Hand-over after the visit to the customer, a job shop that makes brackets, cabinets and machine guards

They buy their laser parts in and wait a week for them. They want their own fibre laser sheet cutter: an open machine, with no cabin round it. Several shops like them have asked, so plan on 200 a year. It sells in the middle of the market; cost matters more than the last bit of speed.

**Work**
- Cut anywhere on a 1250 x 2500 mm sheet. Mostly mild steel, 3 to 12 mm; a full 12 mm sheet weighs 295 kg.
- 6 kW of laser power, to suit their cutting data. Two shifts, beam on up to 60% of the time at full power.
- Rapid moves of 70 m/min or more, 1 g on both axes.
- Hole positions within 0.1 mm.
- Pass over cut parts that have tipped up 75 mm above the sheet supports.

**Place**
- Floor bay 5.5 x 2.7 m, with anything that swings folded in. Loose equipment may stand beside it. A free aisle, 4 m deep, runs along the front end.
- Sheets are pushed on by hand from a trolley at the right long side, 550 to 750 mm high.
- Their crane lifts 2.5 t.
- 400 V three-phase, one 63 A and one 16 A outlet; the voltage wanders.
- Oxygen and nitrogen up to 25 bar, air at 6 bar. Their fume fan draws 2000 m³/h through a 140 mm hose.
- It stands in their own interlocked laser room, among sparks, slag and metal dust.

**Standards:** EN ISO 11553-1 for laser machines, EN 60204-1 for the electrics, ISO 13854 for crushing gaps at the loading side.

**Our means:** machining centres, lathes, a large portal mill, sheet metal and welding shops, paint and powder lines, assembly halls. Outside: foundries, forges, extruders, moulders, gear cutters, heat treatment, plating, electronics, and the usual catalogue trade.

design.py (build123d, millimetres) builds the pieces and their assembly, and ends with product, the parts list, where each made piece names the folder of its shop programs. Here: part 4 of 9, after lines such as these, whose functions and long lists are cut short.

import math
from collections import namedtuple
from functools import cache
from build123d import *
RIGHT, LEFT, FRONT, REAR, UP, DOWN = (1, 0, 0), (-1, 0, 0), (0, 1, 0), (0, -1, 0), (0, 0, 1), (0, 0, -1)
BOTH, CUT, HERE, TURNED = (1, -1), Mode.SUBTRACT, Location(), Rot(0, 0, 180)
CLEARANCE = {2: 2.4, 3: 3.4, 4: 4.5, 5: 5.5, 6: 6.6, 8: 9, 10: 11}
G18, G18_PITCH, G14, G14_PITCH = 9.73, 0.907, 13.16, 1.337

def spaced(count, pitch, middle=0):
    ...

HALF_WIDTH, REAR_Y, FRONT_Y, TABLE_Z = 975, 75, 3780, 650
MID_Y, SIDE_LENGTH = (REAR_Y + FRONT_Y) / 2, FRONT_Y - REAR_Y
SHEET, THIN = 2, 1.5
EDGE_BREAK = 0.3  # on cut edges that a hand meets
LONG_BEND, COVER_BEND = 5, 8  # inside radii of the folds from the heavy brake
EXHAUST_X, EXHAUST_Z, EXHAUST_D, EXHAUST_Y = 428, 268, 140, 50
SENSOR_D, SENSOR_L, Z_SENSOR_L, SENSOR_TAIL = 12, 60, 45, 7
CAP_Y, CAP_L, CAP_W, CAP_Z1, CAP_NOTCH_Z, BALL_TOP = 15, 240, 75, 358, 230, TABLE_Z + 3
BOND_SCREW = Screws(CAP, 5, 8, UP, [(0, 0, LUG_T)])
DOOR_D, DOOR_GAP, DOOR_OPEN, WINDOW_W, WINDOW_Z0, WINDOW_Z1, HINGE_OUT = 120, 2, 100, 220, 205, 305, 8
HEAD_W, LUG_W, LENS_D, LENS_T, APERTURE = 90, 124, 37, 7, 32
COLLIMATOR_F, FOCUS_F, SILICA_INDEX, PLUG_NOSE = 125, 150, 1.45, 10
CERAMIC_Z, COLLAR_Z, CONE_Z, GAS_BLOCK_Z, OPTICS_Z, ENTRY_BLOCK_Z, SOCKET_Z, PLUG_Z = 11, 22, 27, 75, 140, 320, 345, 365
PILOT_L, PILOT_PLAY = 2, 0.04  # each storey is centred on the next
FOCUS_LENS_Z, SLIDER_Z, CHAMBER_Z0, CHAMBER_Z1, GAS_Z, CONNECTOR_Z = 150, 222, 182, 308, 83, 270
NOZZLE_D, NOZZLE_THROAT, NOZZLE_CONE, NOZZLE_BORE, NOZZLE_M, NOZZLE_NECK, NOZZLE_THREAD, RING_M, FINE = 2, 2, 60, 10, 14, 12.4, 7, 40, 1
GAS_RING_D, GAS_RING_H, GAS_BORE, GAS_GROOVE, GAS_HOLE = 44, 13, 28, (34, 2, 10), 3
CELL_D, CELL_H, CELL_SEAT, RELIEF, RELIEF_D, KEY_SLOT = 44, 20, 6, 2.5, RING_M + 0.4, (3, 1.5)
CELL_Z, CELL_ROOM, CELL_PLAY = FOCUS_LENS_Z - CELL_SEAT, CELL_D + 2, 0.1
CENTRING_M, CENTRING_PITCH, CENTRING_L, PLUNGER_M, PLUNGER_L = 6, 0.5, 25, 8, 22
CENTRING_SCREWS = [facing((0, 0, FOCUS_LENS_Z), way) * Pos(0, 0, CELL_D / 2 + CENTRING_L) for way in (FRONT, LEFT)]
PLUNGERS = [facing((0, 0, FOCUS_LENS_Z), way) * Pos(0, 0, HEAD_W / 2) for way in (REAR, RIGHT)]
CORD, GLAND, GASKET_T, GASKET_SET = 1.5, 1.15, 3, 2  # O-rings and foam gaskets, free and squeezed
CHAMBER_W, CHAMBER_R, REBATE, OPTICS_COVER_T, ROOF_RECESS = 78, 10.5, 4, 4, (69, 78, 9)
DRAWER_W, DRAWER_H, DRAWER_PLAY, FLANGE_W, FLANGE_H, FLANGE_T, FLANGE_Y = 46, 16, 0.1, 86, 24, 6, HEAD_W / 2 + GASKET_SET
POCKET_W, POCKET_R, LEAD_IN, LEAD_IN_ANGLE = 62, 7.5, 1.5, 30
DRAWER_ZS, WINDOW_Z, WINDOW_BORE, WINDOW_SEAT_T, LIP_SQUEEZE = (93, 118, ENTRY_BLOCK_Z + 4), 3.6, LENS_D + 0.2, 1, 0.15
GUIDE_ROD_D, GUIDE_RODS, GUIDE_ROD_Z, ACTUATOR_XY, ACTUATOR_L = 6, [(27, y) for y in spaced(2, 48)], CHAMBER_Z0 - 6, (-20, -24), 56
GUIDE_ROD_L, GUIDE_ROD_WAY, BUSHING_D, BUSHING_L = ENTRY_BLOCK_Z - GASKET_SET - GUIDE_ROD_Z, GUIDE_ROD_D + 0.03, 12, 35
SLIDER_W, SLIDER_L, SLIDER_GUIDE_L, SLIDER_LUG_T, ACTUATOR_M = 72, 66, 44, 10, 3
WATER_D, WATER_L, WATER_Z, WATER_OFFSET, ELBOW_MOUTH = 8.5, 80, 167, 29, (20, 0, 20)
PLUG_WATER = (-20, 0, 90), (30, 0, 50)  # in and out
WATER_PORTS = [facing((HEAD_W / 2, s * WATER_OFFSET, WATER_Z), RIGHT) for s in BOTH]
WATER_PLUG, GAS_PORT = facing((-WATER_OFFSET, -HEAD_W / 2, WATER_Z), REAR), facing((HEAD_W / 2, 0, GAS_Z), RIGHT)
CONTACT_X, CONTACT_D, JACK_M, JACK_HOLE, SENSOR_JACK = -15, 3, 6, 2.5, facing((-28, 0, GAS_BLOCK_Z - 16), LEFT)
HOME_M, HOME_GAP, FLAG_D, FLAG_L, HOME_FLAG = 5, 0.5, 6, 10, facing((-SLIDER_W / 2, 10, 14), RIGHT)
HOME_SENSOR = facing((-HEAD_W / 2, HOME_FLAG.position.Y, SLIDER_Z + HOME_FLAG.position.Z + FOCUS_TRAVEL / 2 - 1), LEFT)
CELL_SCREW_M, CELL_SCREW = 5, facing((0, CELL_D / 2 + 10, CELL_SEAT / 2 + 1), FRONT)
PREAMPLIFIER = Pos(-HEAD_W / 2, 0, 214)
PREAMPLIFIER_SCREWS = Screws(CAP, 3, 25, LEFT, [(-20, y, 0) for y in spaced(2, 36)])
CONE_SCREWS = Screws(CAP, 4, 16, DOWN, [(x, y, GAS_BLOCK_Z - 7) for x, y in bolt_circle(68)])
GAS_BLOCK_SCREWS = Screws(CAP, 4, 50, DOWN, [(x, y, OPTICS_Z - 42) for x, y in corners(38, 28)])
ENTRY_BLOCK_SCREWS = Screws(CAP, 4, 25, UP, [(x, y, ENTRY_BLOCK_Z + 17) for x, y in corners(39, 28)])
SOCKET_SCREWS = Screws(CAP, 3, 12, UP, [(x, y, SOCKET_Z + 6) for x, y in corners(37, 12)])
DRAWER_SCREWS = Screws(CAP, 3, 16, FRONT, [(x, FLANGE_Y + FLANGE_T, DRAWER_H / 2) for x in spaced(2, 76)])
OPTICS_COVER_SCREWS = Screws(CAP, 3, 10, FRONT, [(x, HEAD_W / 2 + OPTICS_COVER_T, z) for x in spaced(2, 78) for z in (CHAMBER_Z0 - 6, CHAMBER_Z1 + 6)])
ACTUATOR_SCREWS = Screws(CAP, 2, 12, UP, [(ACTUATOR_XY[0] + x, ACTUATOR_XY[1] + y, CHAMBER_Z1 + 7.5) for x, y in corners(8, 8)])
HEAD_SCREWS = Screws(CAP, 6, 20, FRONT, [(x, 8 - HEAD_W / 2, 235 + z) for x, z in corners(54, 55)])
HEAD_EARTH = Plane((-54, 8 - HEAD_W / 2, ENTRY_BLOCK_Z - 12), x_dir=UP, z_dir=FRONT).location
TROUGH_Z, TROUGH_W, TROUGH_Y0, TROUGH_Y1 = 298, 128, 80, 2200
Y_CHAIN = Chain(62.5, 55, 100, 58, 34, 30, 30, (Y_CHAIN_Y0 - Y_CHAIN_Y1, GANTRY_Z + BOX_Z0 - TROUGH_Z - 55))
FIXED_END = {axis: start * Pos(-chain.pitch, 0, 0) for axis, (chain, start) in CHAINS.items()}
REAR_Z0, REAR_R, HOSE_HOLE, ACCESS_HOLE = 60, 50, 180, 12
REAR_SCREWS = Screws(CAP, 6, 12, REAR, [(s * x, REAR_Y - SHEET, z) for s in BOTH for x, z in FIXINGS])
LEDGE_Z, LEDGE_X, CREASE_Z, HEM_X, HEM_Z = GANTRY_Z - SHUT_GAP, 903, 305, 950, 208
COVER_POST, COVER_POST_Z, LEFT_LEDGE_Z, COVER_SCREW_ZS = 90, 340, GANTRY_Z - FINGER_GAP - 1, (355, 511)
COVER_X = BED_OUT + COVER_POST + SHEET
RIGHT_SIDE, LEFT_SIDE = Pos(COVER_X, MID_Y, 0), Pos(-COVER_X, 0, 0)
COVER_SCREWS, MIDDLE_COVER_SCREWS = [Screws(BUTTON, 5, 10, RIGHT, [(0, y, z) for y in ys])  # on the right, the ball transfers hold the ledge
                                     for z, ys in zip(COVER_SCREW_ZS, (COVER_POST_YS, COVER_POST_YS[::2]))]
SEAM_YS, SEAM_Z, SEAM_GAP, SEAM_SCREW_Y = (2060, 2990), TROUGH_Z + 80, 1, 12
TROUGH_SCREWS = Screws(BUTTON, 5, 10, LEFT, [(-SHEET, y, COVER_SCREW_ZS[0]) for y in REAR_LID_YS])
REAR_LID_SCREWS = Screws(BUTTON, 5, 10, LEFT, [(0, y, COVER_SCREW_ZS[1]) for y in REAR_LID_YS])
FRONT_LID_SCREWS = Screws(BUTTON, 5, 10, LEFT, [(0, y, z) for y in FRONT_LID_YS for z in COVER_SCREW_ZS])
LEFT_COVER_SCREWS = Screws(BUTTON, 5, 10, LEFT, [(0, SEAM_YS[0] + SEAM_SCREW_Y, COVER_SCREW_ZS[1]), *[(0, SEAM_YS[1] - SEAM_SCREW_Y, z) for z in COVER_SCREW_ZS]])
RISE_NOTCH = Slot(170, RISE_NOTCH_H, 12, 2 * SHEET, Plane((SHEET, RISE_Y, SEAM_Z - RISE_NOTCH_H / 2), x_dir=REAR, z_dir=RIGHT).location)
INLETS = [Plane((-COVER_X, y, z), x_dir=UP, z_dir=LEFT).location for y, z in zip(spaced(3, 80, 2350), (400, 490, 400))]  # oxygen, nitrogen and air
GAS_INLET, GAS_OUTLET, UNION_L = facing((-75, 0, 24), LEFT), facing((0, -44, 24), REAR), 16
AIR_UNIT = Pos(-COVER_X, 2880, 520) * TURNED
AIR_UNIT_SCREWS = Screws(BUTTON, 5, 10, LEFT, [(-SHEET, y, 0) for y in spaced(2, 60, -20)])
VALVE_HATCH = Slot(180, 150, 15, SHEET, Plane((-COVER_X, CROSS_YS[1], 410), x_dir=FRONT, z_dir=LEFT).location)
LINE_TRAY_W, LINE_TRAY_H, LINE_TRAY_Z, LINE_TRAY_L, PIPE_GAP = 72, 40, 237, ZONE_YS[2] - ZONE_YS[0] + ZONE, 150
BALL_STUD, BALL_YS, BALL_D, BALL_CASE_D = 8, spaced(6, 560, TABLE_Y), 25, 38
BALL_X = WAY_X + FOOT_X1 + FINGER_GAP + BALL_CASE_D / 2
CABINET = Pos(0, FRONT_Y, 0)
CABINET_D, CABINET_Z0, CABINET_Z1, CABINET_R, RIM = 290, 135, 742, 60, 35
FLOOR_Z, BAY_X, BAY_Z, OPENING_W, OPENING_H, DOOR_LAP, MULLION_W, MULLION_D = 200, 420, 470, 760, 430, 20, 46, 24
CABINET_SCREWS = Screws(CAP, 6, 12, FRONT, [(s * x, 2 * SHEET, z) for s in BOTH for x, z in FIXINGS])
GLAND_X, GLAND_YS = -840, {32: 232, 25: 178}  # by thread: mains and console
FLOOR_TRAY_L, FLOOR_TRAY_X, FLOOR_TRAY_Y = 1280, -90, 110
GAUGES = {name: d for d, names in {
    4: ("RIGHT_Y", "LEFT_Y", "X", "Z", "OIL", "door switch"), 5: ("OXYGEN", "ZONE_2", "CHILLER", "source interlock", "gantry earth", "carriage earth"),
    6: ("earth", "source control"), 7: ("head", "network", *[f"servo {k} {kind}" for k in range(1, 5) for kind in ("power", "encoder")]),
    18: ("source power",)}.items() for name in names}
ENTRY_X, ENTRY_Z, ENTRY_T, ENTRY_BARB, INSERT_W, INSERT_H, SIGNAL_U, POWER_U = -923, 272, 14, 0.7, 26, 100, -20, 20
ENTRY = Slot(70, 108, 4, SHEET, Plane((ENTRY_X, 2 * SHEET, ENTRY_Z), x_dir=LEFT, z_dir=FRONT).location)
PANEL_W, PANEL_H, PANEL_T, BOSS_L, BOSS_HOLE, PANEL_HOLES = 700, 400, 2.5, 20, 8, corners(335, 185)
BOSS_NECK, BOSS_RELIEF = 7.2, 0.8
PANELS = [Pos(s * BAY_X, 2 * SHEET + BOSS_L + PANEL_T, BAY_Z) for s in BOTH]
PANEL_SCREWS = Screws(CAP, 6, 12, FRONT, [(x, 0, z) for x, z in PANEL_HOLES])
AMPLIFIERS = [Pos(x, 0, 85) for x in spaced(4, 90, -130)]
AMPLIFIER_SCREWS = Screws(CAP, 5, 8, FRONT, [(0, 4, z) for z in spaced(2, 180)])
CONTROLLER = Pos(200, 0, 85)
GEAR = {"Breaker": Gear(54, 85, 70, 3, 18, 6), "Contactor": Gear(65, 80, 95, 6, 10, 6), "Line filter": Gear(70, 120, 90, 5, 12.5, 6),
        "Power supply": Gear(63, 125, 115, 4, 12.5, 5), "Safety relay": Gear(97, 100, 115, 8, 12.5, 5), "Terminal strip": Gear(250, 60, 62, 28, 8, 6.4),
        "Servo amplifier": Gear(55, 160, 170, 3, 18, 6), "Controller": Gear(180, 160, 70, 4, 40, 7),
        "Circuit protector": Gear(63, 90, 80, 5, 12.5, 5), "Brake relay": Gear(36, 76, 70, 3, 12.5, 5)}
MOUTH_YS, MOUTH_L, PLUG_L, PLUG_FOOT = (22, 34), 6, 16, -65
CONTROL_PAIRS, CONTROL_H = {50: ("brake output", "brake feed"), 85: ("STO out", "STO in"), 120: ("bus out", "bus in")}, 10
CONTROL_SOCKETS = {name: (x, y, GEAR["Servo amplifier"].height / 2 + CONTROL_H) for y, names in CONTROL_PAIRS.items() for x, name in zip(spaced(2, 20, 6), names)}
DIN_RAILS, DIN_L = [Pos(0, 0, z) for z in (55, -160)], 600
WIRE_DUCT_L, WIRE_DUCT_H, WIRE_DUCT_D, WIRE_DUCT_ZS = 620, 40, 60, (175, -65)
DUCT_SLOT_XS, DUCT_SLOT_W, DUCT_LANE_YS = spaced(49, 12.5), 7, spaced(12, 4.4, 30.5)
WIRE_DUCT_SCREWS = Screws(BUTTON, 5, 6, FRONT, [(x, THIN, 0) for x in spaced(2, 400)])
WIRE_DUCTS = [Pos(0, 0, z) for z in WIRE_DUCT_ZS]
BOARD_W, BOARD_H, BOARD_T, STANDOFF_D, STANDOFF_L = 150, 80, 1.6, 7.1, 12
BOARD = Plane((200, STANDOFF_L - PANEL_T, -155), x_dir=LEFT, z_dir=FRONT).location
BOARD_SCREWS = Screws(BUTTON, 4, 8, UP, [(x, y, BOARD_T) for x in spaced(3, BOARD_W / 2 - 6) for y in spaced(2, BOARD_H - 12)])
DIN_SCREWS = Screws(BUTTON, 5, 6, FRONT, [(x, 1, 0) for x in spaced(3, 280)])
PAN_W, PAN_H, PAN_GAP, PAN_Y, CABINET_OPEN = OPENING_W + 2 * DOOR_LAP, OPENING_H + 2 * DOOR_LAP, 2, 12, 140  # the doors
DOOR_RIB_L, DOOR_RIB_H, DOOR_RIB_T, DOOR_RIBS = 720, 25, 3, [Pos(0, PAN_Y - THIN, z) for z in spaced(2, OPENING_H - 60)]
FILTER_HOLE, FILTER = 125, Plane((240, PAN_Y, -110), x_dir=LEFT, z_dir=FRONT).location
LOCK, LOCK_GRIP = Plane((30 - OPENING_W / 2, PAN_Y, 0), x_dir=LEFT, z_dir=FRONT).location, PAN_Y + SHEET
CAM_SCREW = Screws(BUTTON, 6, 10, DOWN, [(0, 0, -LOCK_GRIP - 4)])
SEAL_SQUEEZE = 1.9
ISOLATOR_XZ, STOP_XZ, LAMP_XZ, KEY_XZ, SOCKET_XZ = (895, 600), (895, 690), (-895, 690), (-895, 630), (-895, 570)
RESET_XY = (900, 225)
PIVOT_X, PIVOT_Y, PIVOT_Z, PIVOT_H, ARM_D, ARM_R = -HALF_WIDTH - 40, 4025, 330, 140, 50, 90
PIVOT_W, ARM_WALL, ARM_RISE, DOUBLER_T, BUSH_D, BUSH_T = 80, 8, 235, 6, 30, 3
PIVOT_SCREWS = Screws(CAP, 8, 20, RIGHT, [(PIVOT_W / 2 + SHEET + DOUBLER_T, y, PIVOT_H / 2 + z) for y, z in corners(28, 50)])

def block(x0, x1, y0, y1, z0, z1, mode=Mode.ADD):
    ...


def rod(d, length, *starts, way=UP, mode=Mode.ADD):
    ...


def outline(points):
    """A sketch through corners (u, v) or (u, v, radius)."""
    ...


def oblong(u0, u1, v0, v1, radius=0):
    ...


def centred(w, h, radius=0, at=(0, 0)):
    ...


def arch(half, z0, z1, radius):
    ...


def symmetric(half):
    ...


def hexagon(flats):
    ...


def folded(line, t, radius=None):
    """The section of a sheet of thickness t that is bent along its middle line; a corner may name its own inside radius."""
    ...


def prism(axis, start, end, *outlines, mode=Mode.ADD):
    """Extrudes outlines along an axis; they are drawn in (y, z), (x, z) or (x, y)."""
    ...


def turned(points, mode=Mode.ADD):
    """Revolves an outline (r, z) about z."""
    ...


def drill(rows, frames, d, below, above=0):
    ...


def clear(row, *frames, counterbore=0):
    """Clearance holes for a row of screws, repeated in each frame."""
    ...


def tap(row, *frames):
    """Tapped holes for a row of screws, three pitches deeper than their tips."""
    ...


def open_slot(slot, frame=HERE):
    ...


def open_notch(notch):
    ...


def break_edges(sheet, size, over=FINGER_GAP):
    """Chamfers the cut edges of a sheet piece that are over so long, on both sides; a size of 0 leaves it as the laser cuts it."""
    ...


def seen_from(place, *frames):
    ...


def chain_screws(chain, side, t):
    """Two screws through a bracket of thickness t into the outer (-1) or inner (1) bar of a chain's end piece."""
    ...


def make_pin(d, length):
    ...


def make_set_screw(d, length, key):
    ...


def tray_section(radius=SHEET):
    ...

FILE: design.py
# ---- Cutting head
def make_nozzle():
    """Its rim is knurled for the fingers."""
    r, neck, top = NOZZLE_M / 2, NOZZLE_NECK / 2, CERAMIC_Z + NOZZLE_THREAD
    cone = (NOZZLE_BORE - NOZZLE_D) / 2 / math.tan(math.radians(NOZZLE_CONE / 2))
    with BuildPart() as nozzle:
        turned([(NOZZLE_D / 2, 0), (2.5, 0), (14, 7), (14, CERAMIC_Z), (neck, CERAMIC_Z), (neck, CERAMIC_Z + 2), (r, CERAMIC_Z + 2), (r, top - 0.7), (r - 0.7, top),
                (NOZZLE_BORE / 2, top), (NOZZLE_BORE / 2, NOZZLE_THROAT + cone), (NOZZLE_D / 2, NOZZLE_THROAT)])  # M14 x 1
    return nozzle.part


def make_ceramic_ring():
    with BuildPart() as ring:
        turned([(7, CERAMIC_Z), (16, CERAMIC_Z), (16, COLLAR_Z), (19, COLLAR_Z), (19, CONE_Z), (7, CONE_Z)])
    return ring.part


def make_ring_nut():
    """Its bore centres the ceramic ring, and its rim is knurled for the fingers."""
    r, bore = RING_M / 2, 16.05
    with BuildPart() as nut:
        turned([(bore, CONE_Z - 9), (22, CONE_Z - 9), (24, CONE_Z - 7), (24, CONE_Z + 7.5), (23.5, CONE_Z + 8), (r, CONE_Z + 8), (r, COLLAR_Z + RELIEF),
                (RELIEF_D / 2, COLLAR_Z + RELIEF), (RELIEF_D / 2, COLLAR_Z), (bore, COLLAR_Z)])  # M40 x 1
    return nut.part


def make_sensor_cone():
    """The nozzle's signal rises through its wall to the jack."""
    top, r, pilot = GAS_BLOCK_Z, RING_M / 2, (GAS_RING_D - PILOT_PLAY) / 2
    with BuildPart() as cone:
        turned([(7, CONE_Z + GLAND), (9.5, CONE_Z + GLAND), (9.5, CONE_Z), (r - 0.7, CONE_Z), (r, CONE_Z + 0.7), (r, CONE_Z + 12), (28, top - 24), (28, top - 7),
                (39, top - 7), (39, top), (pilot, top), (pilot, top + PILOT_L - 0.4), (pilot - 0.4, top + PILOT_L),
                (GAS_BORE / 2, top + PILOT_L), (7, CONE_Z + 6)])  # M40 x 1
        clear(CONE_SCREWS)
        with Locations((CONTACT_X, 0, SENSOR_JACK.position.Z + 2)):
            rod(CONTACT_D, top, way=DOWN, mode=CUT)
            Cone(CONTACT_D / 2, 0, 0.3 * CONTACT_D, align=(Align.CENTER, Align.CENTER, Align.MIN), mode=CUT)
        with Locations(SENSOR_JACK):
            rod(JACK_M, 8, way=DOWN, mode=CUT)  # M6
            rod(JACK_HOLE, 13, way=DOWN, mode=CUT)
    return cone.part


def make_contact_pin():
    """A sprung contact in an insulating sleeve; it bears on the pad of the ceramic ring."""
    return make_pin(CONTACT_D - 0.1, SENSOR_JACK.position.Z - CONE_Z - 1)


def make_sensor_jack():
    with BuildPart() as jack:
        turned([(0, -14), (1, -14), (1, -5), (JACK_M / 2, -5), (JACK_M / 2, 10), (0, 10)])
        prism("z", 0, 3, hexagon(8))
    return jack.part


def make_preamplifier():
    with BuildPart() as case:
        prism("x", -20, 0, centred(46, 44, 4))
        rod(6, 56, (-10, -8, -28))  # plugs below and above
        clear(PREAMPLIFIER_SCREWS)
    return case.part


def make_gas_ring():
    """Spreads the gas from its groove evenly round the beam."""
    r, (root, low, high) = GAS_RING_D / 2 - 0.05, GAS_GROOVE
    with BuildPart() as ring:
        turned([(GAS_BORE / 2, 0), (r, 0), (r, low), (root / 2, low), (root / 2, high), (r, high), (r, GAS_RING_H), (GAS_BORE / 2, GAS_RING_H)])
        with PolarLocations(0, 8):
            rod(GAS_HOLE, 20, (0, 0, GAS_Z - GAS_BLOCK_Z - PILOT_L), way=RIGHT, mode=CUT)
    return ring.part


def drawer_pocket(z):
    """Closed but for its flared mouth; the drawer's nose bottoms in it, which sets the squeeze of the gasket."""
    prism("y", -DRAWER_W / 2, HEAD_W / 2, centred(POCKET_W, DRAWER_H, POCKET_R, (0, z + DRAWER_H / 2)), mode=CUT)
    mouth = Plane((0, HEAD_W / 2, z + DRAWER_H / 2), x_dir=RIGHT, z_dir=REAR)
    flare = LEAD_IN * math.tan(math.radians(LEAD_IN_ANGLE))
    extrude(mouth * outline(centred(POCKET_W + 2 * flare, DRAWER_H + 2 * flare, POCKET_R + flare)), amount=LEAD_IN, taper=LEAD_IN_ANGLE, mode=CUT)
    tap(DRAWER_SCREWS, Pos(0, 0, z))


def make_gas_block():
    """Holds the window that takes the gas pressure, and a second one above it."""
    with BuildPart() as body:
        prism("z", GAS_BLOCK_Z, OPTICS_Z, centred(HEAD_W, HEAD_W, 2))
        Hole(GAS_BORE / 2, OPTICS_Z)
        for z in DRAWER_ZS[:2]:
            drawer_pocket(z)
        rod(GAS_RING_D, PILOT_L + GAS_RING_H, (0, 0, GAS_BLOCK_Z), mode=CUT)
        rod(GAS_RING_D + 4, GLAND, (0, 0, GAS_BLOCK_Z), mode=CUT)
        rod(CELL_ROOM, PILOT_L, (0, 0, OPTICS_Z), way=DOWN, mode=CUT)
        with Locations(GAS_PORT):
            rod(6, HEAD_W / 2, way=DOWN, mode=CUT)
            rod(G18, 10.5, way=DOWN, mode=CUT)  # G1/8 port
        tap(CONE_SCREWS)
        clear(GAS_BLOCK_SCREWS, counterbore=OPTICS_Z)
    return body.part

def make_window_drawer():
    """Seat, window and seal go in from below, so that the gas presses the window on its seat."""
    side, back = DRAWER_W / 2, FLANGE_Y
    low, high = spaced(2, FLANGE_H, DRAWER_H / 2)
    with BuildPart() as drawer:
        prism("z", low, high, symmetric([(side, -side, 7), (side, back, 4), (FLANGE_W / 2, back), (FLANGE_W / 2, back + FLANGE_T, 2)]))
        for z0, z1 in ((low, DRAWER_PLAY), (DRAWER_H, high)):
            block(-FLANGE_W / 2, FLANGE_W / 2, -side, back, z0, z1, CUT)
        Hole(APERTURE / 2)
        rod(WINDOW_BORE, WINDOW_Z + LENS_T + WINDOW_SEAT_T, mode=CUT)
        clear(DRAWER_SCREWS)
    return drawer.part


def make_drawer_seal():
    """Its heel grips in the drawer and keeps the window in; its sprung lips are ramped at 20 degrees both ways, and the gas spreads them."""
    heel, crest, middle = WINDOW_BORE / 2 + 0.02, WINDOW_Z / 2 + LIP_SQUEEZE, WINDOW_Z / 2
    lip = [(heel, crest - 0.7), (16.7, crest), (16.2, crest), (15.2, crest - 0.35), (15.2, crest - 0.95), (17.6, 0.5)]
    with BuildPart() as seal:
        turned([(r, middle + z) for r, z in lip] + [(r, middle - z) for r, z in lip[::-1]])
    return seal.part


def make_drawer_gasket():
    middle = (0, DRAWER_H / 2)
    with BuildPart() as gasket:
        prism("y", FLANGE_Y - GASKET_T, FLANGE_Y, centred(FLANGE_W, FLANGE_H, 1, middle))
        prism("y", FLANGE_Y - GASKET_T, FLANGE_Y, centred(DRAWER_W + 10, DRAWER_H + 0.6, 1, middle), mode=CUT)
        clear(DRAWER_SCREWS)
    return gasket.part


def make_optic(focal_length=0):
    """A flat window, or a plano-convex lens."""
    with BuildPart() as glass:
        rod(LENS_D, LENS_T)
        if focal_length:
            curve = (SILICA_INDEX - 1) * focal_length
            crown = curve - math.sqrt(curve ** 2 - (APERTURE / 2 - 0.5) ** 2)
            with BuildSketch(Plane.XZ):
                with BuildLine():
                    TangentArc((0, LENS_T + crown), (APERTURE / 2 - 0.5, LENS_T), tangent=(1, 0))
                    Polyline((APERTURE / 2 - 0.5, LENS_T), (0, LENS_T), (0, LENS_T + crown))
                make_face()
            revolve(axis=Axis.Z)
    return glass.part


def make_lens_ring():
    wide, deep = KEY_SLOT
    with BuildPart() as ring:
        rod(RING_M, 5)  # M40 x 1
        Hole(APERTURE / 2)
        prism("z", 5 - deep, 5, centred(RING_M, wide), mode=CUT)
    return ring.part


def make_lens_cell():
    r, seat, lens_top = RING_M / 2, LENS_D / 2 + 0.05, CELL_SEAT + LENS_T
    with BuildPart() as cell:
        turned([(APERTURE / 2, 0), (CELL_D / 2 - 0.02, 0), (CELL_D / 2 - 0.02, CELL_H - 0.5), (CELL_D / 2 - 0.5, CELL_H), (r, CELL_H), (r, lens_top), (RELIEF_D / 2, lens_top),
                (RELIEF_D / 2, lens_top - RELIEF), (seat, lens_top - RELIEF), (seat, CELL_SEAT), (APERTURE / 2, CELL_SEAT)])  # M40 x 1
    return cell.part


def make_aperture_ring():
    """Takes the light that the work throws back, centres the gas block in whose seat it is caught, and carries the focusing lens's cell."""
    r, bore, low = (CELL_ROOM - PILOT_PLAY) / 2, (GAS_BORE - 1) / 2, OPTICS_Z - PILOT_L
    with BuildPart() as ring:
        turned([(bore, low), (r - 0.4, low), (r, low + 0.4), (r, CELL_Z - 0.4), (r - 0.4, CELL_Z), (bore, CELL_Z)])
    return ring.part


def make_spring_plunger():
    """Its pin stands in the middle of its stroke."""
    with BuildPart() as plunger:
        add(make_set_screw(PLUNGER_M, PLUNGER_L, 4))
        turned([(0, -PLUNGER_L), (1.75, -PLUNGER_L), (1.75, (CELL_D - HEAD_W) / 2, 0.5), (0, (CELL_D - HEAD_W) / 2)])
    return plunger.part


def chamber(margin=0):
    return oblong(-CHAMBER_W / 2 - margin, CHAMBER_W / 2 + margin, CHAMBER_Z0 - margin, CHAMBER_Z1 + margin, CHAMBER_R + margin)


def make_optics_housing():
    """Three drillings lead the cooling water round the focusing lens. The guide rods slip in through the roof, and the entry block keeps them."""
    half = HEAD_W / 2
    with BuildPart() as housing:
        prism("z", OPTICS_Z, ENTRY_BLOCK_Z, symmetric([(LUG_W / 2, -half), (LUG_W / 2, 8 - half), (half, 8 - half), (half, half)]))
        prism("y", 10 - half, half, chamber(), mode=CUT)
        prism("y", half - GASKET_SET, half, chamber(REBATE), mode=CUT)
        prism("z", ENTRY_BLOCK_Z - GASKET_SET, ENTRY_BLOCK_Z, centred(*ROOF_RECESS), mode=CUT)
        Hole(APERTURE / 2, ENTRY_BLOCK_Z)
        Hole(CELL_ROOM / 2, CELL_Z + CELL_H + CELL_PLAY)
        rod(CELL_ROOM + 4, GLAND, (0, 0, OPTICS_Z), mode=CUT)
        for d, places in ((CENTRING_M, CENTRING_SCREWS), (PLUNGER_M, PLUNGERS)):  # M6 x 0.5 and M8
            with Locations(*places):
                rod(d, half, way=DOWN, mode=CUT)
        rod(GUIDE_ROD_D, ENTRY_BLOCK_Z, *[(x, y, GUIDE_ROD_Z) for x, y in GUIDE_RODS], mode=CUT)
        with Locations(*WATER_PORTS, WATER_PLUG):
            rod(WATER_D, WATER_L, way=DOWN, mode=CUT)
            rod(G18, 10.5, way=DOWN, mode=CUT)  # G1/8 port
        for row in (GAS_BLOCK_SCREWS, ENTRY_BLOCK_SCREWS, OPTICS_COVER_SCREWS):
            tap(row)
        tap(PREAMPLIFIER_SCREWS, PREAMPLIFIER)
        clear(ACTUATOR_SCREWS, counterbore=10)
        clear(HEAD_SCREWS)
        tap(BOND_SCREW, HEAD_EARTH)
        rod(SENSOR_D, 6, (-half, 0, CONNECTOR_Z), way=RIGHT, mode=CUT)  # M12 x 1
        rod(HOME_M, 6, HOME_SENSOR.position, way=RIGHT, mode=CUT)  # M5 x 0.5
    return housing.part


def make_home_sensor():
    with BuildPart() as sensor:
        rod(HOME_M, 25, (0, 0, HOME_GAP - (HEAD_W - SLIDER_W) / 2))
        prism("z", 0, 2.5, hexagon(8))
    return sensor.part


def make_head_connector():
    with BuildPart() as connector:
        rod(12, 24, (0, 0, -6))
        prism("z", 0, 4, hexagon(17))
    return connector.part


def make_optics_cover():
    with BuildPart() as cover:
        prism("y", HEAD_W / 2, HEAD_W / 2 + OPTICS_COVER_T, oblong(-HEAD_W / 2, HEAD_W / 2, CHAMBER_Z0 - 12, ENTRY_BLOCK_Z - 0.3, 3))
        clear(OPTICS_COVER_SCREWS)
    return cover.part


def make_cover_gasket():
    floor = HEAD_W / 2 - GASKET_SET
    with BuildPart() as gasket:
        prism("y", floor, floor + GASKET_T, chamber(REBATE))
        prism("y", floor, floor + GASKET_T, chamber(0.5), mode=CUT)
    return gasket.part


def make_roof_gasket():
    """Seals the entry block's pilot, the guide rods and the actuator's screws."""
    with BuildPart() as gasket:
        prism("z", 0, GASKET_T, centred(*ROOF_RECESS))
        Hole(APERTURE / 2 + 1)
    return gasket.part


def make_collimator_slider():
    """A ball bushing on the rear rod guides it; the front rod runs in a slot, and keeps it from turning. The cell lifts out to the front."""
    x, y, post, low = SLIDER_W / 2, SLIDER_L / 2, 18, CELL_H - SLIDER_GUIDE_L
    with BuildPart() as slider:
        prism("z", low, CELL_H, centred(SLIDER_W, SLIDER_L, 5))
        prism("z", low, -4, [(-x, y), (x, y), (x, post - y), (x - post, post - y, 5), (x - post, -y), (-x, -y)], mode=CUT)
        Hole(APERTURE / 2)
        rod(CELL_D, CELL_H, mode=CUT)
        with Locations(CELL_SCREW):
            rod(CELL_SCREW_M, y, (0, 0, -15), mode=CUT)  # M5
        prism("z", low, CELL_H - SLIDER_LUG_T, [(20, y), (x, y), (x, 14), (20, 14, 8.5)], mode=CUT)
        with Locations(GUIDE_RODS[0]):
            Hole(BUSHING_D / 2)
        with BuildSketch(Pos(*GUIDE_RODS[1], CELL_H)):
            SlotCenterToCenter(2, GUIDE_ROD_WAY, rotation=90)
        extrude(amount=-SLIDER_LUG_T, mode=CUT)
        rod(ACTUATOR_M, 10, (*ACTUATOR_XY, CELL_H), way=DOWN, mode=CUT)  # M3
        with Locations(HOME_FLAG):
            rod(FLAG_D, FLAG_L + 1, mode=CUT)
    return slider.part


def make_actuator_case():
    with BuildPart() as case:
        prism("z", 18 - ACTUATOR_L, 0, centred(20, 20, 1.5))
        rod(15, 18, (0, 0, -ACTUATOR_L))
        prism("z", -ACTUATOR_L, -12, centred(5.1, 5.1), mode=CUT)
        tap(ACTUATOR_SCREWS, *seen_from(Pos(*ACTUATOR_XY, CHAMBER_Z1)))
    return case.part


def make_actuator_rod():
    with BuildPart() as plunger:
        prism("z", 0, 45, centred(5, 5))
        rod(ACTUATOR_M, 7, way=DOWN)  # M3
    return plunger.part


def make_entry_block():
    with BuildPart() as body:
        prism("z", ENTRY_BLOCK_Z, SOCKET_Z, centred(HEAD_W, HEAD_W, 2))
        rod(APERTURE - PILOT_PLAY, GASKET_SET + PILOT_L, (0, 0, ENTRY_BLOCK_Z), way=DOWN)
        Hole(GAS_BORE / 2, SOCKET_Z)
        rod(GAS_BORE + 4, GLAND, (0, 0, SOCKET_Z), way=DOWN, mode=CUT)
        drawer_pocket(DRAWER_ZS[2])
        clear(ENTRY_BLOCK_SCREWS, counterbore=10)
        tap(SOCKET_SCREWS)
    return body.part


def make_fibre_socket():
    """QBH receiver with its locking ring."""
    with BuildPart() as socket:
        prism("z", 0, 6, centred(82, 44, 5))
        rod(GAS_BORE - PILOT_PLAY, PILOT_L + 1, way=DOWN)
        turned([(0, 6), (19, 6), (19, 28), (22, 28), (22, 45), (0, 45)])
        Hole(7)
        rod(18, 45, (0, 0, PLUG_Z - SOCKET_Z), mode=CUT)
        clear(SOCKET_SCREWS, Pos(0, 0, -SOCKET_Z))
    return socket.part


def make_fibre_plug():
    with BuildPart() as plug:
        turned([(0, -PLUG_NOSE), (6.5, -PLUG_NOSE), (6.5, 0), (9, 0), (9, 26), (13, 26), (13, 90), (6, 115), (0, 115)])
        rod(10, 62, (-26, 0, 70), way=RIGHT)
        for mouth, way in zip(PLUG_WATER, (DOWN, UP)):
            rod(9, 20, mouth, way=way)
    return plug.part


# ---- Covers of the bed
def make_rear_panel(edge_break=EDGE_BREAK):
    with BuildPart() as panel:
        prism("y", 0, SHEET, arch(HALF_WIDTH, REAR_Z0 + LONG_BEND + SHEET, TABLE_Z, REAR_R))
        prism("x", 3 - HALF_WIDTH, HALF_WIDTH - 3, folded([(SHEET / 2, REAR_Z0 + 30), (SHEET / 2, REAR_Z0 + SHEET / 2), (40, REAR_Z0 + SHEET / 2)], SHEET, LONG_BEND))
        rod(HOSE_HOLE, SHEET, (EXHAUST_X, 0, EXHAUST_Z), way=FRONT, mode=CUT)
        drill(REAR_SCREWS, (), ACCESS_HOLE, 0, REAR_Y)
        break_edges(panel.part, edge_break, over=10)  # the access holes too
    return panel.part


def make_rear_band(edge_break=EDGE_BREAK):
    with BuildPart() as band:
        prism("y", SHEET, REAR_Y, folded(arch(HALF_WIDTH - SHEET / 2, REAR_Z0, TABLE_Z - SHEET / 2, REAR_R - SHEET), SHEET))
        break_edges(band.part, edge_break)
    return band.part


def make_rear_liner():
    with BuildPart() as liner:
        prism("y", REAR_Y - SHEET, REAR_Y, arch(HALF_WIDTH - SHEET, CREASE_Z, TABLE_Z - SHEET, REAR_R - SHEET))
        rod(HOSE_HOLE, REAR_Y, (EXHAUST_X, 0, EXHAUST_Z), way=FRONT, mode=CUT)
        clear(REAR_SCREWS)
    return liner.part


def cover_line(ledge_z, side):
    """The middle line of a cover on the right (1) or the left (-1): ledge, face, crease and hem."""
    top, face, hem = ledge_z - SHEET / 2, -SHEET / 2, HEM_X - COVER_X
    return [(side * x, z) for x, z in ((LEDGE_X - COVER_X, top), (face, top), (face, CREASE_Z), (hem, HEM_Z), (hem - 25, HEM_Z))]


def make_side_cover(edge_break=EDGE_BREAK):
    with BuildPart() as cover:
        prism("y", -SIDE_LENGTH / 2, SIDE_LENGTH / 2, folded(cover_line(LEDGE_Z, 1), SHEET, COVER_BEND))
        clear(COVER_SCREWS)
        clear(MIDDLE_COVER_SCREWS)
        rod(CLEARANCE[BALL_STUD], SHEET, *[(BALL_X - COVER_X, y - MID_Y, LEDGE_Z) for y in BALL_YS], way=DOWN, mode=CUT)
        break_edges(cover.part, edge_break)
    return cover.part


def make_left_side_cover(edge_break=EDGE_BREAK):
    """Behind the trough it is only a skirt; the lines are laid into its notch from above."""
    with BuildPart() as cover:
        prism("y", REAR_Y, SEAM_YS[1], folded(cover_line(LEFT_LEDGE_Z, -1), SHEET, COVER_BEND))
        block(0, COVER_POST, REAR_Y, SEAM_YS[0], SEAM_Z, LEFT_LEDGE_Z, CUT)
        open_notch(RISE_NOTCH)
        open_slot(VALVE_HATCH, LEFT_SIDE.inverse())
        with Locations(*seen_from(LEFT_SIDE, *INLETS)):
            rod(14.5, SHEET, way=DOWN, mode=CUT)
        clear(AIR_UNIT_SCREWS, *seen_from(LEFT_SIDE, AIR_UNIT))
        clear(LEFT_COVER_SCREWS)
        clear(TROUGH_SCREWS)
        break_edges(cover.part, edge_break)
    return cover.part


def make_left_rear_lid(edge_break=EDGE_BREAK):
    with BuildPart() as lid:
        prism("y", REAR_Y, SEAM_YS[0] - SEAM_GAP, folded([*cover_line(LEFT_LEDGE_Z, -1)[:2], (SHEET / 2, SEAM_Z + SEAM_GAP)], SHEET, COVER_BEND))
        clear(REAR_LID_SCREWS)
        break_edges(lid.part, edge_break)
    return lid.part


def make_left_front_lid(edge_break=EDGE_BREAK):
    with BuildPart() as lid:
        prism("y", SEAM_YS[1] + SEAM_GAP, FRONT_Y, folded(cover_line(LEFT_LEDGE_Z, -1), SHEET, COVER_BEND))
        clear(FRONT_LID_SCREWS)
        break_edges(lid.part, edge_break)
    return lid.part


def make_valve_hatch():
    """Snaps into the left cover before the zone valves."""
    w, h, radius, wall, _ = VALVE_HATCH
    with BuildPart() as hatch:
        prism("z", 0, 3, centred(w + 12, h + 12, radius + 6))
        prism("z", -wall, 0, centred(w, h, radius))
        extrude(Plane.XY.offset(-wall) * outline(centred(w + 3, h + 3, radius + 1.5)), amount=-3, taper=35)
        prism("z", -wall - 3, 0, centred(w - 8, h - 8, radius - 4), mode=CUT)
    return hatch.part


def make_inlet_union():
    with BuildPart() as union:
        rod(14, 2 * UNION_L, (0, 0, -UNION_L))
        prism("z", 0, 6, hexagon(19))
        Hole(2.5)
    return union.part


def make_gas_regulator():
    """A stud holds it to the cover; the knob stands at +x, and filter and inlet hang at -x."""
    with BuildPart() as regulator:
        turned([(0, -UNION_L), (7, -UNION_L), (7, 0), (24, 0), (24, 42), (20, 42), (20, 58), (18, 58), (18, 56), (0, 56)])  # with its gauge
        with Locations(GAS_OUTLET):
            rod(14, 25, way=DOWN)
        with Locations(GAS_INLET):
            rod(22, 115, way=DOWN)
            rod(32, 36, (0, 0, -10), way=DOWN)
            rod(40, 24, (0, 0, -112), way=DOWN)
            rod(G14, 14, way=DOWN, mode=CUT)  # G1/4 port
    return regulator.part


def make_ball_transfer():
    top = BALL_TOP - LEDGE_Z
    with BuildPart() as unit:
        turned([(0, -15), (4, -15), (4, 0), (BALL_CASE_D / 2, 0), (BALL_CASE_D / 2, top - 16, 2), (12, top - 8), (0, top - 8)])
        with Locations((0, 0, top - BALL_D / 2)):
            Sphere(BALL_D / 2)
    return unit.part


def make_chain_trough(edge_break=EDGE_BREAK):
    inner, outer, floor = -SHEET / 2, SHEET / 2 - TROUGH_W, TROUGH_Z - SHEET / 2
    with BuildPart() as trough:
        prism("y", TROUGH_Y0, TROUGH_Y1, folded([(inner, SEAM_Z), (inner, floor), (outer, floor), (outer, TROUGH_Z + 45)], SHEET, LONG_BEND))
        clear(TROUGH_SCREWS)
        clear(chain_screws(Y_CHAIN, -1, SHEET), *seen_from(LEFT_SIDE, FIXED_END["y"]))
        open_notch(RISE_NOTCH)
        break_edges(trough.part, edge_break)
    return trough.part


# ---- Cabinet
def cabinet_face():
    """The outline of the cabinet, with the opening for the cart between its legs."""
    leg = HALF_WIDTH - RIM
    return arch(HALF_WIDTH, CABINET_Z0, CABINET_Z1, CABINET_R) + [(-leg, CABINET_Z0), (-leg, FLOOR_Z), (leg, FLOOR_Z), (leg, CABINET_Z0)]


def make_cabinet_shell(edge_break=EDGE_BREAK):
    with BuildPart() as shell:
        prism("y", SHEET, CABINET_D - SHEET, folded(arch(HALF_WIDTH - SHEET / 2, CABINET_Z0, CABINET_Z1 - SHEET / 2, CABINET_R - SHEET), SHEET))
        rod(22.5, SHEET, (*RESET_XY, CABINET_Z1), way=DOWN, mode=CUT)  # 22 hole
        clear(PIVOT_SCREWS, *seen_from(CABINET, Pos(PIVOT_X, PIVOT_Y, PIVOT_Z)))
        break_edges(shell.part, edge_break)
    return shell.part


def make_cabinet_rim(edge_break=EDGE_BREAK):
    inner = HALF_WIDTH - RIM
    with BuildPart() as rim:
        prism("y", 0, SHEET, cabinet_face())
        prism("y", 0, SHEET, symmetric([(760, FLOOR_Z + RIM), (760, 595), (inner, 595), (inner, CABINET_Z1 - 25, CABINET_R - RIM)]), mode=CUT)
        clear(CABINET_SCREWS)
        open_slot(ENTRY._replace(h=ENTRY.h + 6, wall=2 * SHEET))  # clears the entry frame's hooks
        break_edges(rim.part, edge_break)
    return rim.part


def make_cabinet_back():
    with BuildPart() as back:
        prism("y", SHEET, 2 * SHEET, arch(HALF_WIDTH - SHEET, FLOOR_Z, CABINET_Z1 - SHEET, CABINET_R - SHEET))
        clear(CABINET_SCREWS)
        open_slot(ENTRY)
        drill(PANEL_SCREWS, PANELS, BOSS_HOLE, PANEL_T + BOSS_L + SHEET)
    return back.part


def make_cabinet_floor():
    with BuildPart() as floor:
        block(SHEET - HALF_WIDTH, HALF_WIDTH - SHEET, 2 * SHEET, CABINET_D - SHEET, 0, SHEET)
        for d, y in GLAND_YS.items():
            rod(d + 0.5, SHEET, (GLAND_X, y, 0), mode=CUT)
    return floor.part


def make_floor_tray():
    """Leads the lines to the entry frame, and stiffens the floor."""
    with BuildPart() as tray:
        prism("x", -FLOOR_TRAY_L / 2, FLOOR_TRAY_L / 2, tray_section())
        prism("y", -LINE_TRAY_W, LINE_TRAY_W, *[centred(10, 4, 1.5, (x, LINE_TRAY_H - 10)) for x in spaced(7, 200)], mode=CUT)  # for cable ties
    return tray.part


def insert_body(u, mode=Mode.ADD):
    """An insert of the entry frame, with the tongue by which the frame holds it."""
    prism("z", -ENTRY.wall, ENTRY_T, centred(INSERT_W, INSERT_H, 0, (u, 0)), mode=mode)
    prism("z", *spaced(2, 4, ENTRY_T / 2), centred(INSERT_W + 4, INSERT_H + 4, 0, (u, 0)), mode=mode)


def make_entry_frame():
    """Two like halves clip together round the inserts and squeeze them on the lines; their hooks snap into the cabinet's back."""
    w, h, radius, wall, _ = ENTRY
    side = w / 2 + 6
    arm, hook = side - 2, h / 2 - 2
    clip = [(side, 0), (side, -22), (arm, -22), *[p for v in spaced(3, 4, -14) for p in ((arm - ENTRY_BARB, v), (arm, v))], (arm, 0)]
    with BuildPart() as half:
        prism("z", 0, ENTRY_T, arch(side, 0, h / 2 + 6, radius + 6))
        prism("z", 3, ENTRY_T - 3, clip)
        prism("z", 3, ENTRY_T - 3, [(-u, -v) for u, v in clip], mode=CUT)
        prism("z", -wall, 0, arch(w / 2, 0, h / 2, radius))
        prism("x", -25, 25, [(hook, -wall), (h / 2 + ENTRY_BARB, -wall), (hook + 1, -wall - 4), (hook, -wall - 4)])
        for u in (SIGNAL_U, POWER_U):
            insert_body(u, CUT)
    return half.part


def make_entry_insert(middle, holes):
    """Each hole is slit to the nearer side, so that the lines are laid in with their plugs on."""
    with BuildPart() as insert:
        insert_body(middle)
        for name, (u, v) in holes.items():
            with Locations((u, v)):
                Hole(GAUGES[name] / 2)
            block(u, u + math.copysign(INSERT_W, u - middle), v - 0.1, v + 0.1, -ENTRY.wall, ENTRY_T, CUT)
    return insert.part


def make_cabinet_front(edge_break=EDGE_BREAK):
    with BuildPart() as front:
        prism("y", -SHEET, 0, cabinet_face())
        prism("y", -SHEET, 0, *[centred(OPENING_W, OPENING_H, 8, (s * BAY_X, BAY_Z)) for s in BOTH], mode=CUT)
        rod(22.5, SHEET, *[(x, 0, z) for x, z in (ISOLATOR_XZ, STOP_XZ, LAMP_XZ, KEY_XZ, SOCKET_XZ)], way=REAR, mode=CUT)  # 22 hole
        break_edges(front.part, edge_break)
    return front.part


def make_mullion():
    """A channel between floor and roof, behind the strip of the front on which both doors close."""
    side, face = (MULLION_W - SHEET) / 2, -SHEET - SHEET / 2
    with BuildPart() as mullion:
        prism("z", FLOOR_Z + SHEET, CABINET_Z1 - SHEET, folded(arch(side, -SHEET - MULLION_D, face, SHEET), SHEET))
    return mullion.part


def make_pivot_doubler():
    """Leads the console's weight from the side wall into back, front and floor."""
    with BuildPart() as doubler:
        prism("x", SHEET - HALF_WIDTH, SHEET + DOUBLER_T - HALF_WIDTH, oblong(2 * SHEET, CABINET_D - SHEET, FLOOR_Z + SHEET, PIVOT_Z + PIVOT_H + 40, 8))
        clear(PIVOT_SCREWS, *seen_from(CABINET, Pos(PIVOT_X, PIVOT_Y, PIVOT_Z)))
    return doubler.part


def make_cabinet_door(edge_break=EDGE_BREAK):
    face, flat = PAN_Y - THIN / 2, 2 * THIN
    with BuildPart() as door:
        prism("z", flat - PAN_H / 2, PAN_H / 2 - flat, folded(arch((PAN_W - THIN) / 2, PAN_GAP, face, THIN), THIN))
        prism("x", flat - PAN_W / 2, PAN_W / 2 - flat, folded([(y, z) for z, y, *_ in arch((PAN_H - THIN) / 2, PAN_GAP, face, THIN)], THIN))
        with Locations(FILTER):
            Box(FILTER_HOLE, FILTER_HOLE, 2 * THIN, mode=CUT)
        with BuildSketch(Plane(LOCK)):
            Circle(22.5 / 2)
            Rectangle(30, 20.2, mode=Mode.INTERSECT)
        extrude(amount=-THIN, mode=CUT)
        break_edges(door.part, edge_break)
    return door.part


def make_door_seal():
    """A hollow profile at its free height, which the shut door squeezes."""
    with BuildPart() as seal:
        prism("y", -SEAL_SQUEEZE, PAN_Y - THIN, centred(OPENING_W + 30, OPENING_H + 30, 22))
        prism("y", -SEAL_SQUEEZE, PAN_Y - THIN, centred(OPENING_W + 8, OPENING_H + 8, 11), mode=CUT)
        fillet(seal.faces().sort_by(Axis.Y)[0].edges(), 4)
    return seal.part


def make_cabinet_hinge_pin():
    with BuildPart() as half:
        turned([(0, -40), (6, -40, 4), (6, 0), (3, 0), (3, 20), (0, 20)])
        prism("z", -36, -0.5, [(-HINGE_OUT, -2), (-4, -4), (-4, 4), (-HINGE_OUT, 2)])
    return half.part


def make_cabinet_hinge_eye():
    with BuildPart() as half:
        turned([(3.05, 0), (6, 0), (6, 40, 4), (0, 40), (0, 22), (3.05, 22)])
        prism("z", 0.5, 36, [(-HINGE_OUT, -2), (-4, -4), (-4, 4), (-HINGE_OUT, 2)])
    return half.part


def make_door_rib():
    """Stands on edge inside the door, and keeps it flat on its seal."""
    with BuildPart() as rib:
        block(-DOOR_RIB_L / 2, DOOR_RIB_L / 2, -DOOR_RIB_H, 0, -DOOR_RIB_T / 2, DOOR_RIB_T / 2)
    return rib.part


def make_lock_body():
    with BuildPart() as body:
        turned([(6.05, 1 - LOCK_GRIP), (11, 1 - LOCK_GRIP), (11, 0), (14, 0), (14, 4, 1), (6.05, 4)])
        for s in BOTH:
            block(-11, 11, s * 10, s * 11, -LOCK_GRIP, 0, CUT)
        rod(14, 0.9, (0, 0, 1 - LOCK_GRIP), way=DOWN)
        Hole(6.05)
    return body.part


def make_lock_knob():
    with BuildPart() as knob:
        turned([(0, -LOCK_GRIP), (6, -LOCK_GRIP), (6, 4.05), (12, 4.05), (12, 24, 2), (0, 24)])
        prism("z", 8, 26, centred(9, 52, 4))
        prism("z", -LOCK_GRIP - 3.8, -LOCK_GRIP, centred(8, 8))
        block(-0.6, 0.6, -4, 4, 18, 26, CUT)  # keyway
        tap(CAM_SCREW)
    return knob.part


def make_lock_cam():
    with BuildPart() as cam:
        prism("z", -LOCK_GRIP - 4, -LOCK_GRIP, oblong(-10, 45, -9.5, 9.5, 4))
        for s in BOTH:  # lead-ins
            prism("x", 20, 45, [(s * 2, -LOCK_GRIP), (s * 9.5, -LOCK_GRIP), (s * 9.5, -LOCK_GRIP - 3.2)], mode=CUT)
        prism("z", -LOCK_GRIP - 4, -LOCK_GRIP, centred(8.1, 8.1), mode=CUT)
    return cam.part


def make_door_filter(fan=False):
    """A louvred grille with its mat, which snaps into the door; the fan sits behind it."""
    body = FILTER_HOLE / 2 - 0.2
    with BuildPart() as grille:
        prism("z", 0, 6, centred(150, 150, 6))
        prism("z", -22, 0, centred(2 * body, 2 * body, 2))
        for s in BOTH:
            prism("y", -15, 15, [(s * body, -THIN), (s * (body + 0.8), -THIN), (s * body, -8)])
        prism("z", -22, 0, centred(2 * body - 3, 2 * body - 3, 1), mode=CUT)
        prism("z", 0, 6, *[centred(56, 6, 0, (x, y)) for x in spaced(2, 60) for y in spaced(11, 10.5)], mode=CUT)
        if fan:
            prism("z", -56, -22, centred(2 * body, 2 * body, 2))
            rod(116, 34, (0, 0, -56), mode=CUT)
            rod(44, 30, (0, 0, -56))
            for r in (29, 38, 47):  # finger guard
                turned(oblong(r, r + 3, -56, -54))
            with Locations((0, 0, -55)), PolarLocations(0, 2, angular_range=180):
                Box(120, 5, 2)
    return grille.part


def make_panel_boss():
    """Its spigot places it in the cabinet's back for welding; a relief at the root lets the shoulder lie flat."""
    with BuildPart() as boss:
        rod(16, BOSS_L)
        rod(BOSS_NECK, BOSS_RELIEF, (0, 0, BOSS_L))
        rod(BOSS_HOLE - 0.2, SHEET - BOSS_RELIEF, (0, 0, BOSS_L + BOSS_RELIEF))
        rod(PANEL_SCREWS.d, 13, mode=CUT)  # M6
    return boss.part


def make_switchgear_plate():
    with BuildPart() as plate:
        prism("y", -PANEL_T, 0, centred(PANEL_W, PANEL_H, 5))
        clear(PANEL_SCREWS)
        tap(DIN_SCREWS, *DIN_RAILS)
        tap(WIRE_DUCT_SCREWS, *WIRE_DUCTS)
    return plate.part


def make_amplifier_plate():
    with BuildPart() as plate:
        prism("y", -PANEL_T, 0, centred(PANEL_W, PANEL_H, 5))
        clear(PANEL_SCREWS)
        tap(AMPLIFIER_SCREWS, *AMPLIFIERS, CONTROLLER)
        tap(WIRE_DUCT_SCREWS, WIRE_DUCTS[1])
        drill(BOARD_SCREWS, [BOARD], STANDOFF_D, BOARD_T + STANDOFF_L)
    return plate.part


def make_interface_board():
    """Six 24 V inputs through optocouplers, six valve outputs and the relay for the source's enable."""
    with BuildPart() as board:
        prism("z", 0, BOARD_T, centred(BOARD_W, BOARD_H))
        drill(BOARD_SCREWS, (), 4.3, BOARD_T)
    return board.part


def make_wire_duct():
    side = WIRE_DUCT_H / 2
    with BuildPart() as duct:
        prism("x", -WIRE_DUCT_L / 2, WIRE_DUCT_L / 2, [(y, z) for z, y in symmetric([(side, 0), (side, WIRE_DUCT_D - 2), (side + 0.5, WIRE_DUCT_D - 2), (side, WIRE_DUCT_D),
                                                                                     (side - THIN, WIRE_DUCT_D), (side - THIN, THIN)])])
        prism("z", -WIRE_DUCT_H, WIRE_DUCT_H, *[oblong(x - DUCT_SLOT_W / 2, x + DUCT_SLOT_W / 2, 5, WIRE_DUCT_D) for x in DUCT_SLOT_XS], mode=CUT)
        clear(WIRE_DUCT_SCREWS)
    return duct.part


def make_wire_duct_lid():
    side = WIRE_DUCT_H / 2
    with BuildPart() as lid:
        prism("x", -WIRE_DUCT_L / 2, WIRE_DUCT_L / 2, [(y, z) for z, y in symmetric([(side + 0.5, 0), (side + 0.5, -2), (side, -2), (side + 0.5, -4),
                                                                                     (side + 1.7, -4), (side + 1.7, 1.2)])])
    return lid.part

def mouths(gear, sides=BOTH):
    for s in sides:
        rod(gear.mouth, MOUTH_L, *[(x, y, s * gear.height / 2) for x in spaced(gear.poles, gear.pitch) for y in MOUTH_YS], way=(0, 0, -s), mode=CUT)


def panel_case(gear, sides=BOTH):
    """A case on a back plate, with a row of plugs on its front whose cables leave downward."""
    prism("y", 0, 4, centred(gear.width, gear.height + 36))
    prism("y", 4, gear.depth, centred(gear.width, gear.height))
    prism("y", gear.depth, gear.depth + PLUG_L, *[oblong(x - 7.5, x + 7.5, PLUG_FOOT, PLUG_FOOT + 44, 2) for x in spaced(gear.poles, gear.pitch)])
    mouths(gear, sides)
    clear(AMPLIFIER_SCREWS)


def make_servo_amplifier():
    gear = GEAR["Servo amplifier"]
    with BuildPart() as amplifier:
        panel_case(gear, [-1])
        prism("z", gear.height / 2, gear.height / 2 + CONTROL_H, *[centred(16, 16, 2, (x, y)) for x, y, _ in CONTROL_SOCKETS.values()])
        rod(gear.mouth, MOUTH_L, *CONTROL_SOCKETS.values(), way=DOWN, mode=CUT)
        prism("z", -gear.height / 2, gear.height / 2, *[centred(24, 7, 0, (-gear.width / 2, y)) for y in spaced(11, 10, 102)], mode=CUT)  # heat sink
        prism("y", gear.depth - 2, gear.depth, centred(40, 14, 0, (0, 62)), centred(12, 36, 0, (0, 8)), mode=CUT)  # display and service socket
        rod(6, 2, *[(x, gear.depth, 42) for x in spaced(4, 11)], way=FRONT)  # keys
    return amplifier.part


def make_controller():
    gear = GEAR["Controller"]
    with BuildPart() as controller:
        panel_case(gear)
        prism("z", 0, gear.height / 2, *[centred(6, 24, 0, (x, gear.depth)) for x in spaced(17, 10)], mode=CUT)  # heat sink
        rod(4, 1, *[(x, gear.depth, -10) for x in spaced(gear.poles, gear.pitch)], way=FRONT)  # lamps
    return controller.part


def make_din_rail():
    with BuildPart() as rail:  # DIN rail 35 x 7.5
        prism("x", -DIN_L / 2, DIN_L / 2, [(y, z) for z, y in symmetric([(13.5, 0), (13.5, 6.5), (17.5, 6.5), (17.5, 7.5), (12.5, 7.5), (12.5, 1)])])
        clear(DIN_SCREWS)
    return rail.part


def rail_case(gear, nose):
    """A case that clips on the DIN rail; the screws of its terminals lie in the steps above and below its nose."""
    half, step = gear.height / 2, gear.depth - 20
    prism("x", -gear.width / 2, gear.width / 2, [(y, z) for z, y in symmetric([(17.5, 7.5), (17.5, 6.5), (16.8, 6.5), (16.8, 3), (half, 3),
                                                                             (half, step), (nose / 2, step), (nose / 2, gear.depth)])])
    rod(gear.mouth, 3, *[(x, step, s * (half - 11)) for x in spaced(gear.poles, gear.pitch) for s in BOTH], way=REAR, mode=CUT)
    mouths(gear)


def make_breaker():
    gear = GEAR["Breaker"]
    with BuildPart() as breaker:
        rail_case(gear, 45)
        prism("z", -gear.height, gear.height, *[centred(0.8, 44, 0, (x, gear.depth)) for x in spaced(gear.poles - 1, gear.pitch)], mode=CUT)
        for x in spaced(gear.poles, gear.pitch):  # levers
            prism("x", x - 4, x + 4, [(gear.depth, -9), (gear.depth + 11, 7), (gear.depth + 8, 11), (gear.depth, 7)])
        rod(7, gear.width - 4, (2 - gear.width / 2, gear.depth + 9, 8), way=RIGHT)  # their common bar
    return breaker.part


def make_contactor():
    gear = GEAR["Contactor"]
    with BuildPart() as contactor:
        rail_case(gear, 45)
        prism("y", gear.depth - 5, gear.depth, centred(20, 22), mode=CUT)
        prism("y", gear.depth - 5, gear.depth - 1, centred(12, 10))  # contact carrier
    return contactor.part


def make_line_filter():
    with BuildPart() as line_filter:
        rail_case(GEAR["Line filter"], 84)
    return line_filter.part


def make_power_supply():
    gear = GEAR["Power supply"]
    with BuildPart() as supply:
        rail_case(gear, 90)
        for s in BOTH:  # vents
            prism("z", s * gear.height / 2, s * (gear.height / 2 - 3), *[centred(50, 4, 0, (0, y)) for y in spaced(6, 8, 66)], mode=CUT)
        rod(5, 1.5, *[(x, gear.depth, 30) for x in spaced(2, 14)], way=FRONT)  # lamp and trimmer
    return supply.part


def make_safety_relay():
    gear = GEAR["Safety relay"]
    with BuildPart() as relay:
        rail_case(gear, 62)
        rod(3, 1, *[(-5, gear.depth, z) for z in spaced(4, 8)], way=FRONT)  # lamps
    return relay.part


def make_circuit_protector():
    gear = GEAR["Circuit protector"]
    with BuildPart() as protector:
        rail_case(gear, 45)
        rod(6, 2, *[(x, gear.depth, 0) for x in spaced(gear.poles, gear.pitch)], way=FRONT)  # a lit reset key for each channel
    return protector.part


def make_brake_relay():
    with BuildPart() as relay:
        rail_case(GEAR["Brake relay"], 30)
    return relay.part


def make_terminal_strip():
    gear = GEAR["Terminal strip"]
    with BuildPart() as strip:
        rail_case(gear, 16)
        prism("z", -gear.height, gear.height, *[centred(0.8, 44, 0, (x, gear.depth)) for x in spaced(gear.poles + 1, gear.pitch)], mode=CUT)
    return strip.part


def make_button(head, high):
    """22 device: its bezel bears at z = 0."""
    with BuildPart() as button:
        turned([(0, -30), (11, -30), (11, 0), (14.5, 0), (14.5, high / 2), (head / 2, high / 2), (head / 2, high, high / 4), (0, high)])
    return button.part


def make_key_switch():
    with BuildPart() as switch:
        add(make_button(20, 14))
        prism("x", -1, 1, symmetric([(4, 14), (4, 19), (11, 22, 3), (11, 40, 7)]))  # key
    return switch.part


def make_interlock_socket():
    with BuildPart() as socket:
        add(make_button(16, 12))
        rod(8.2, 8, (0, 0, 4), mode=CUT)  # M12 socket
    return socket.part


def make_isolator():
    with BuildPart() as switch:
        rod(22, 20, way=DOWN)
        prism("z", 0, 8, centred(64, 64, 6))
        rod(48, 16)
        prism("z", 16, 34, centred(52, 12, 4))
    return switch.part
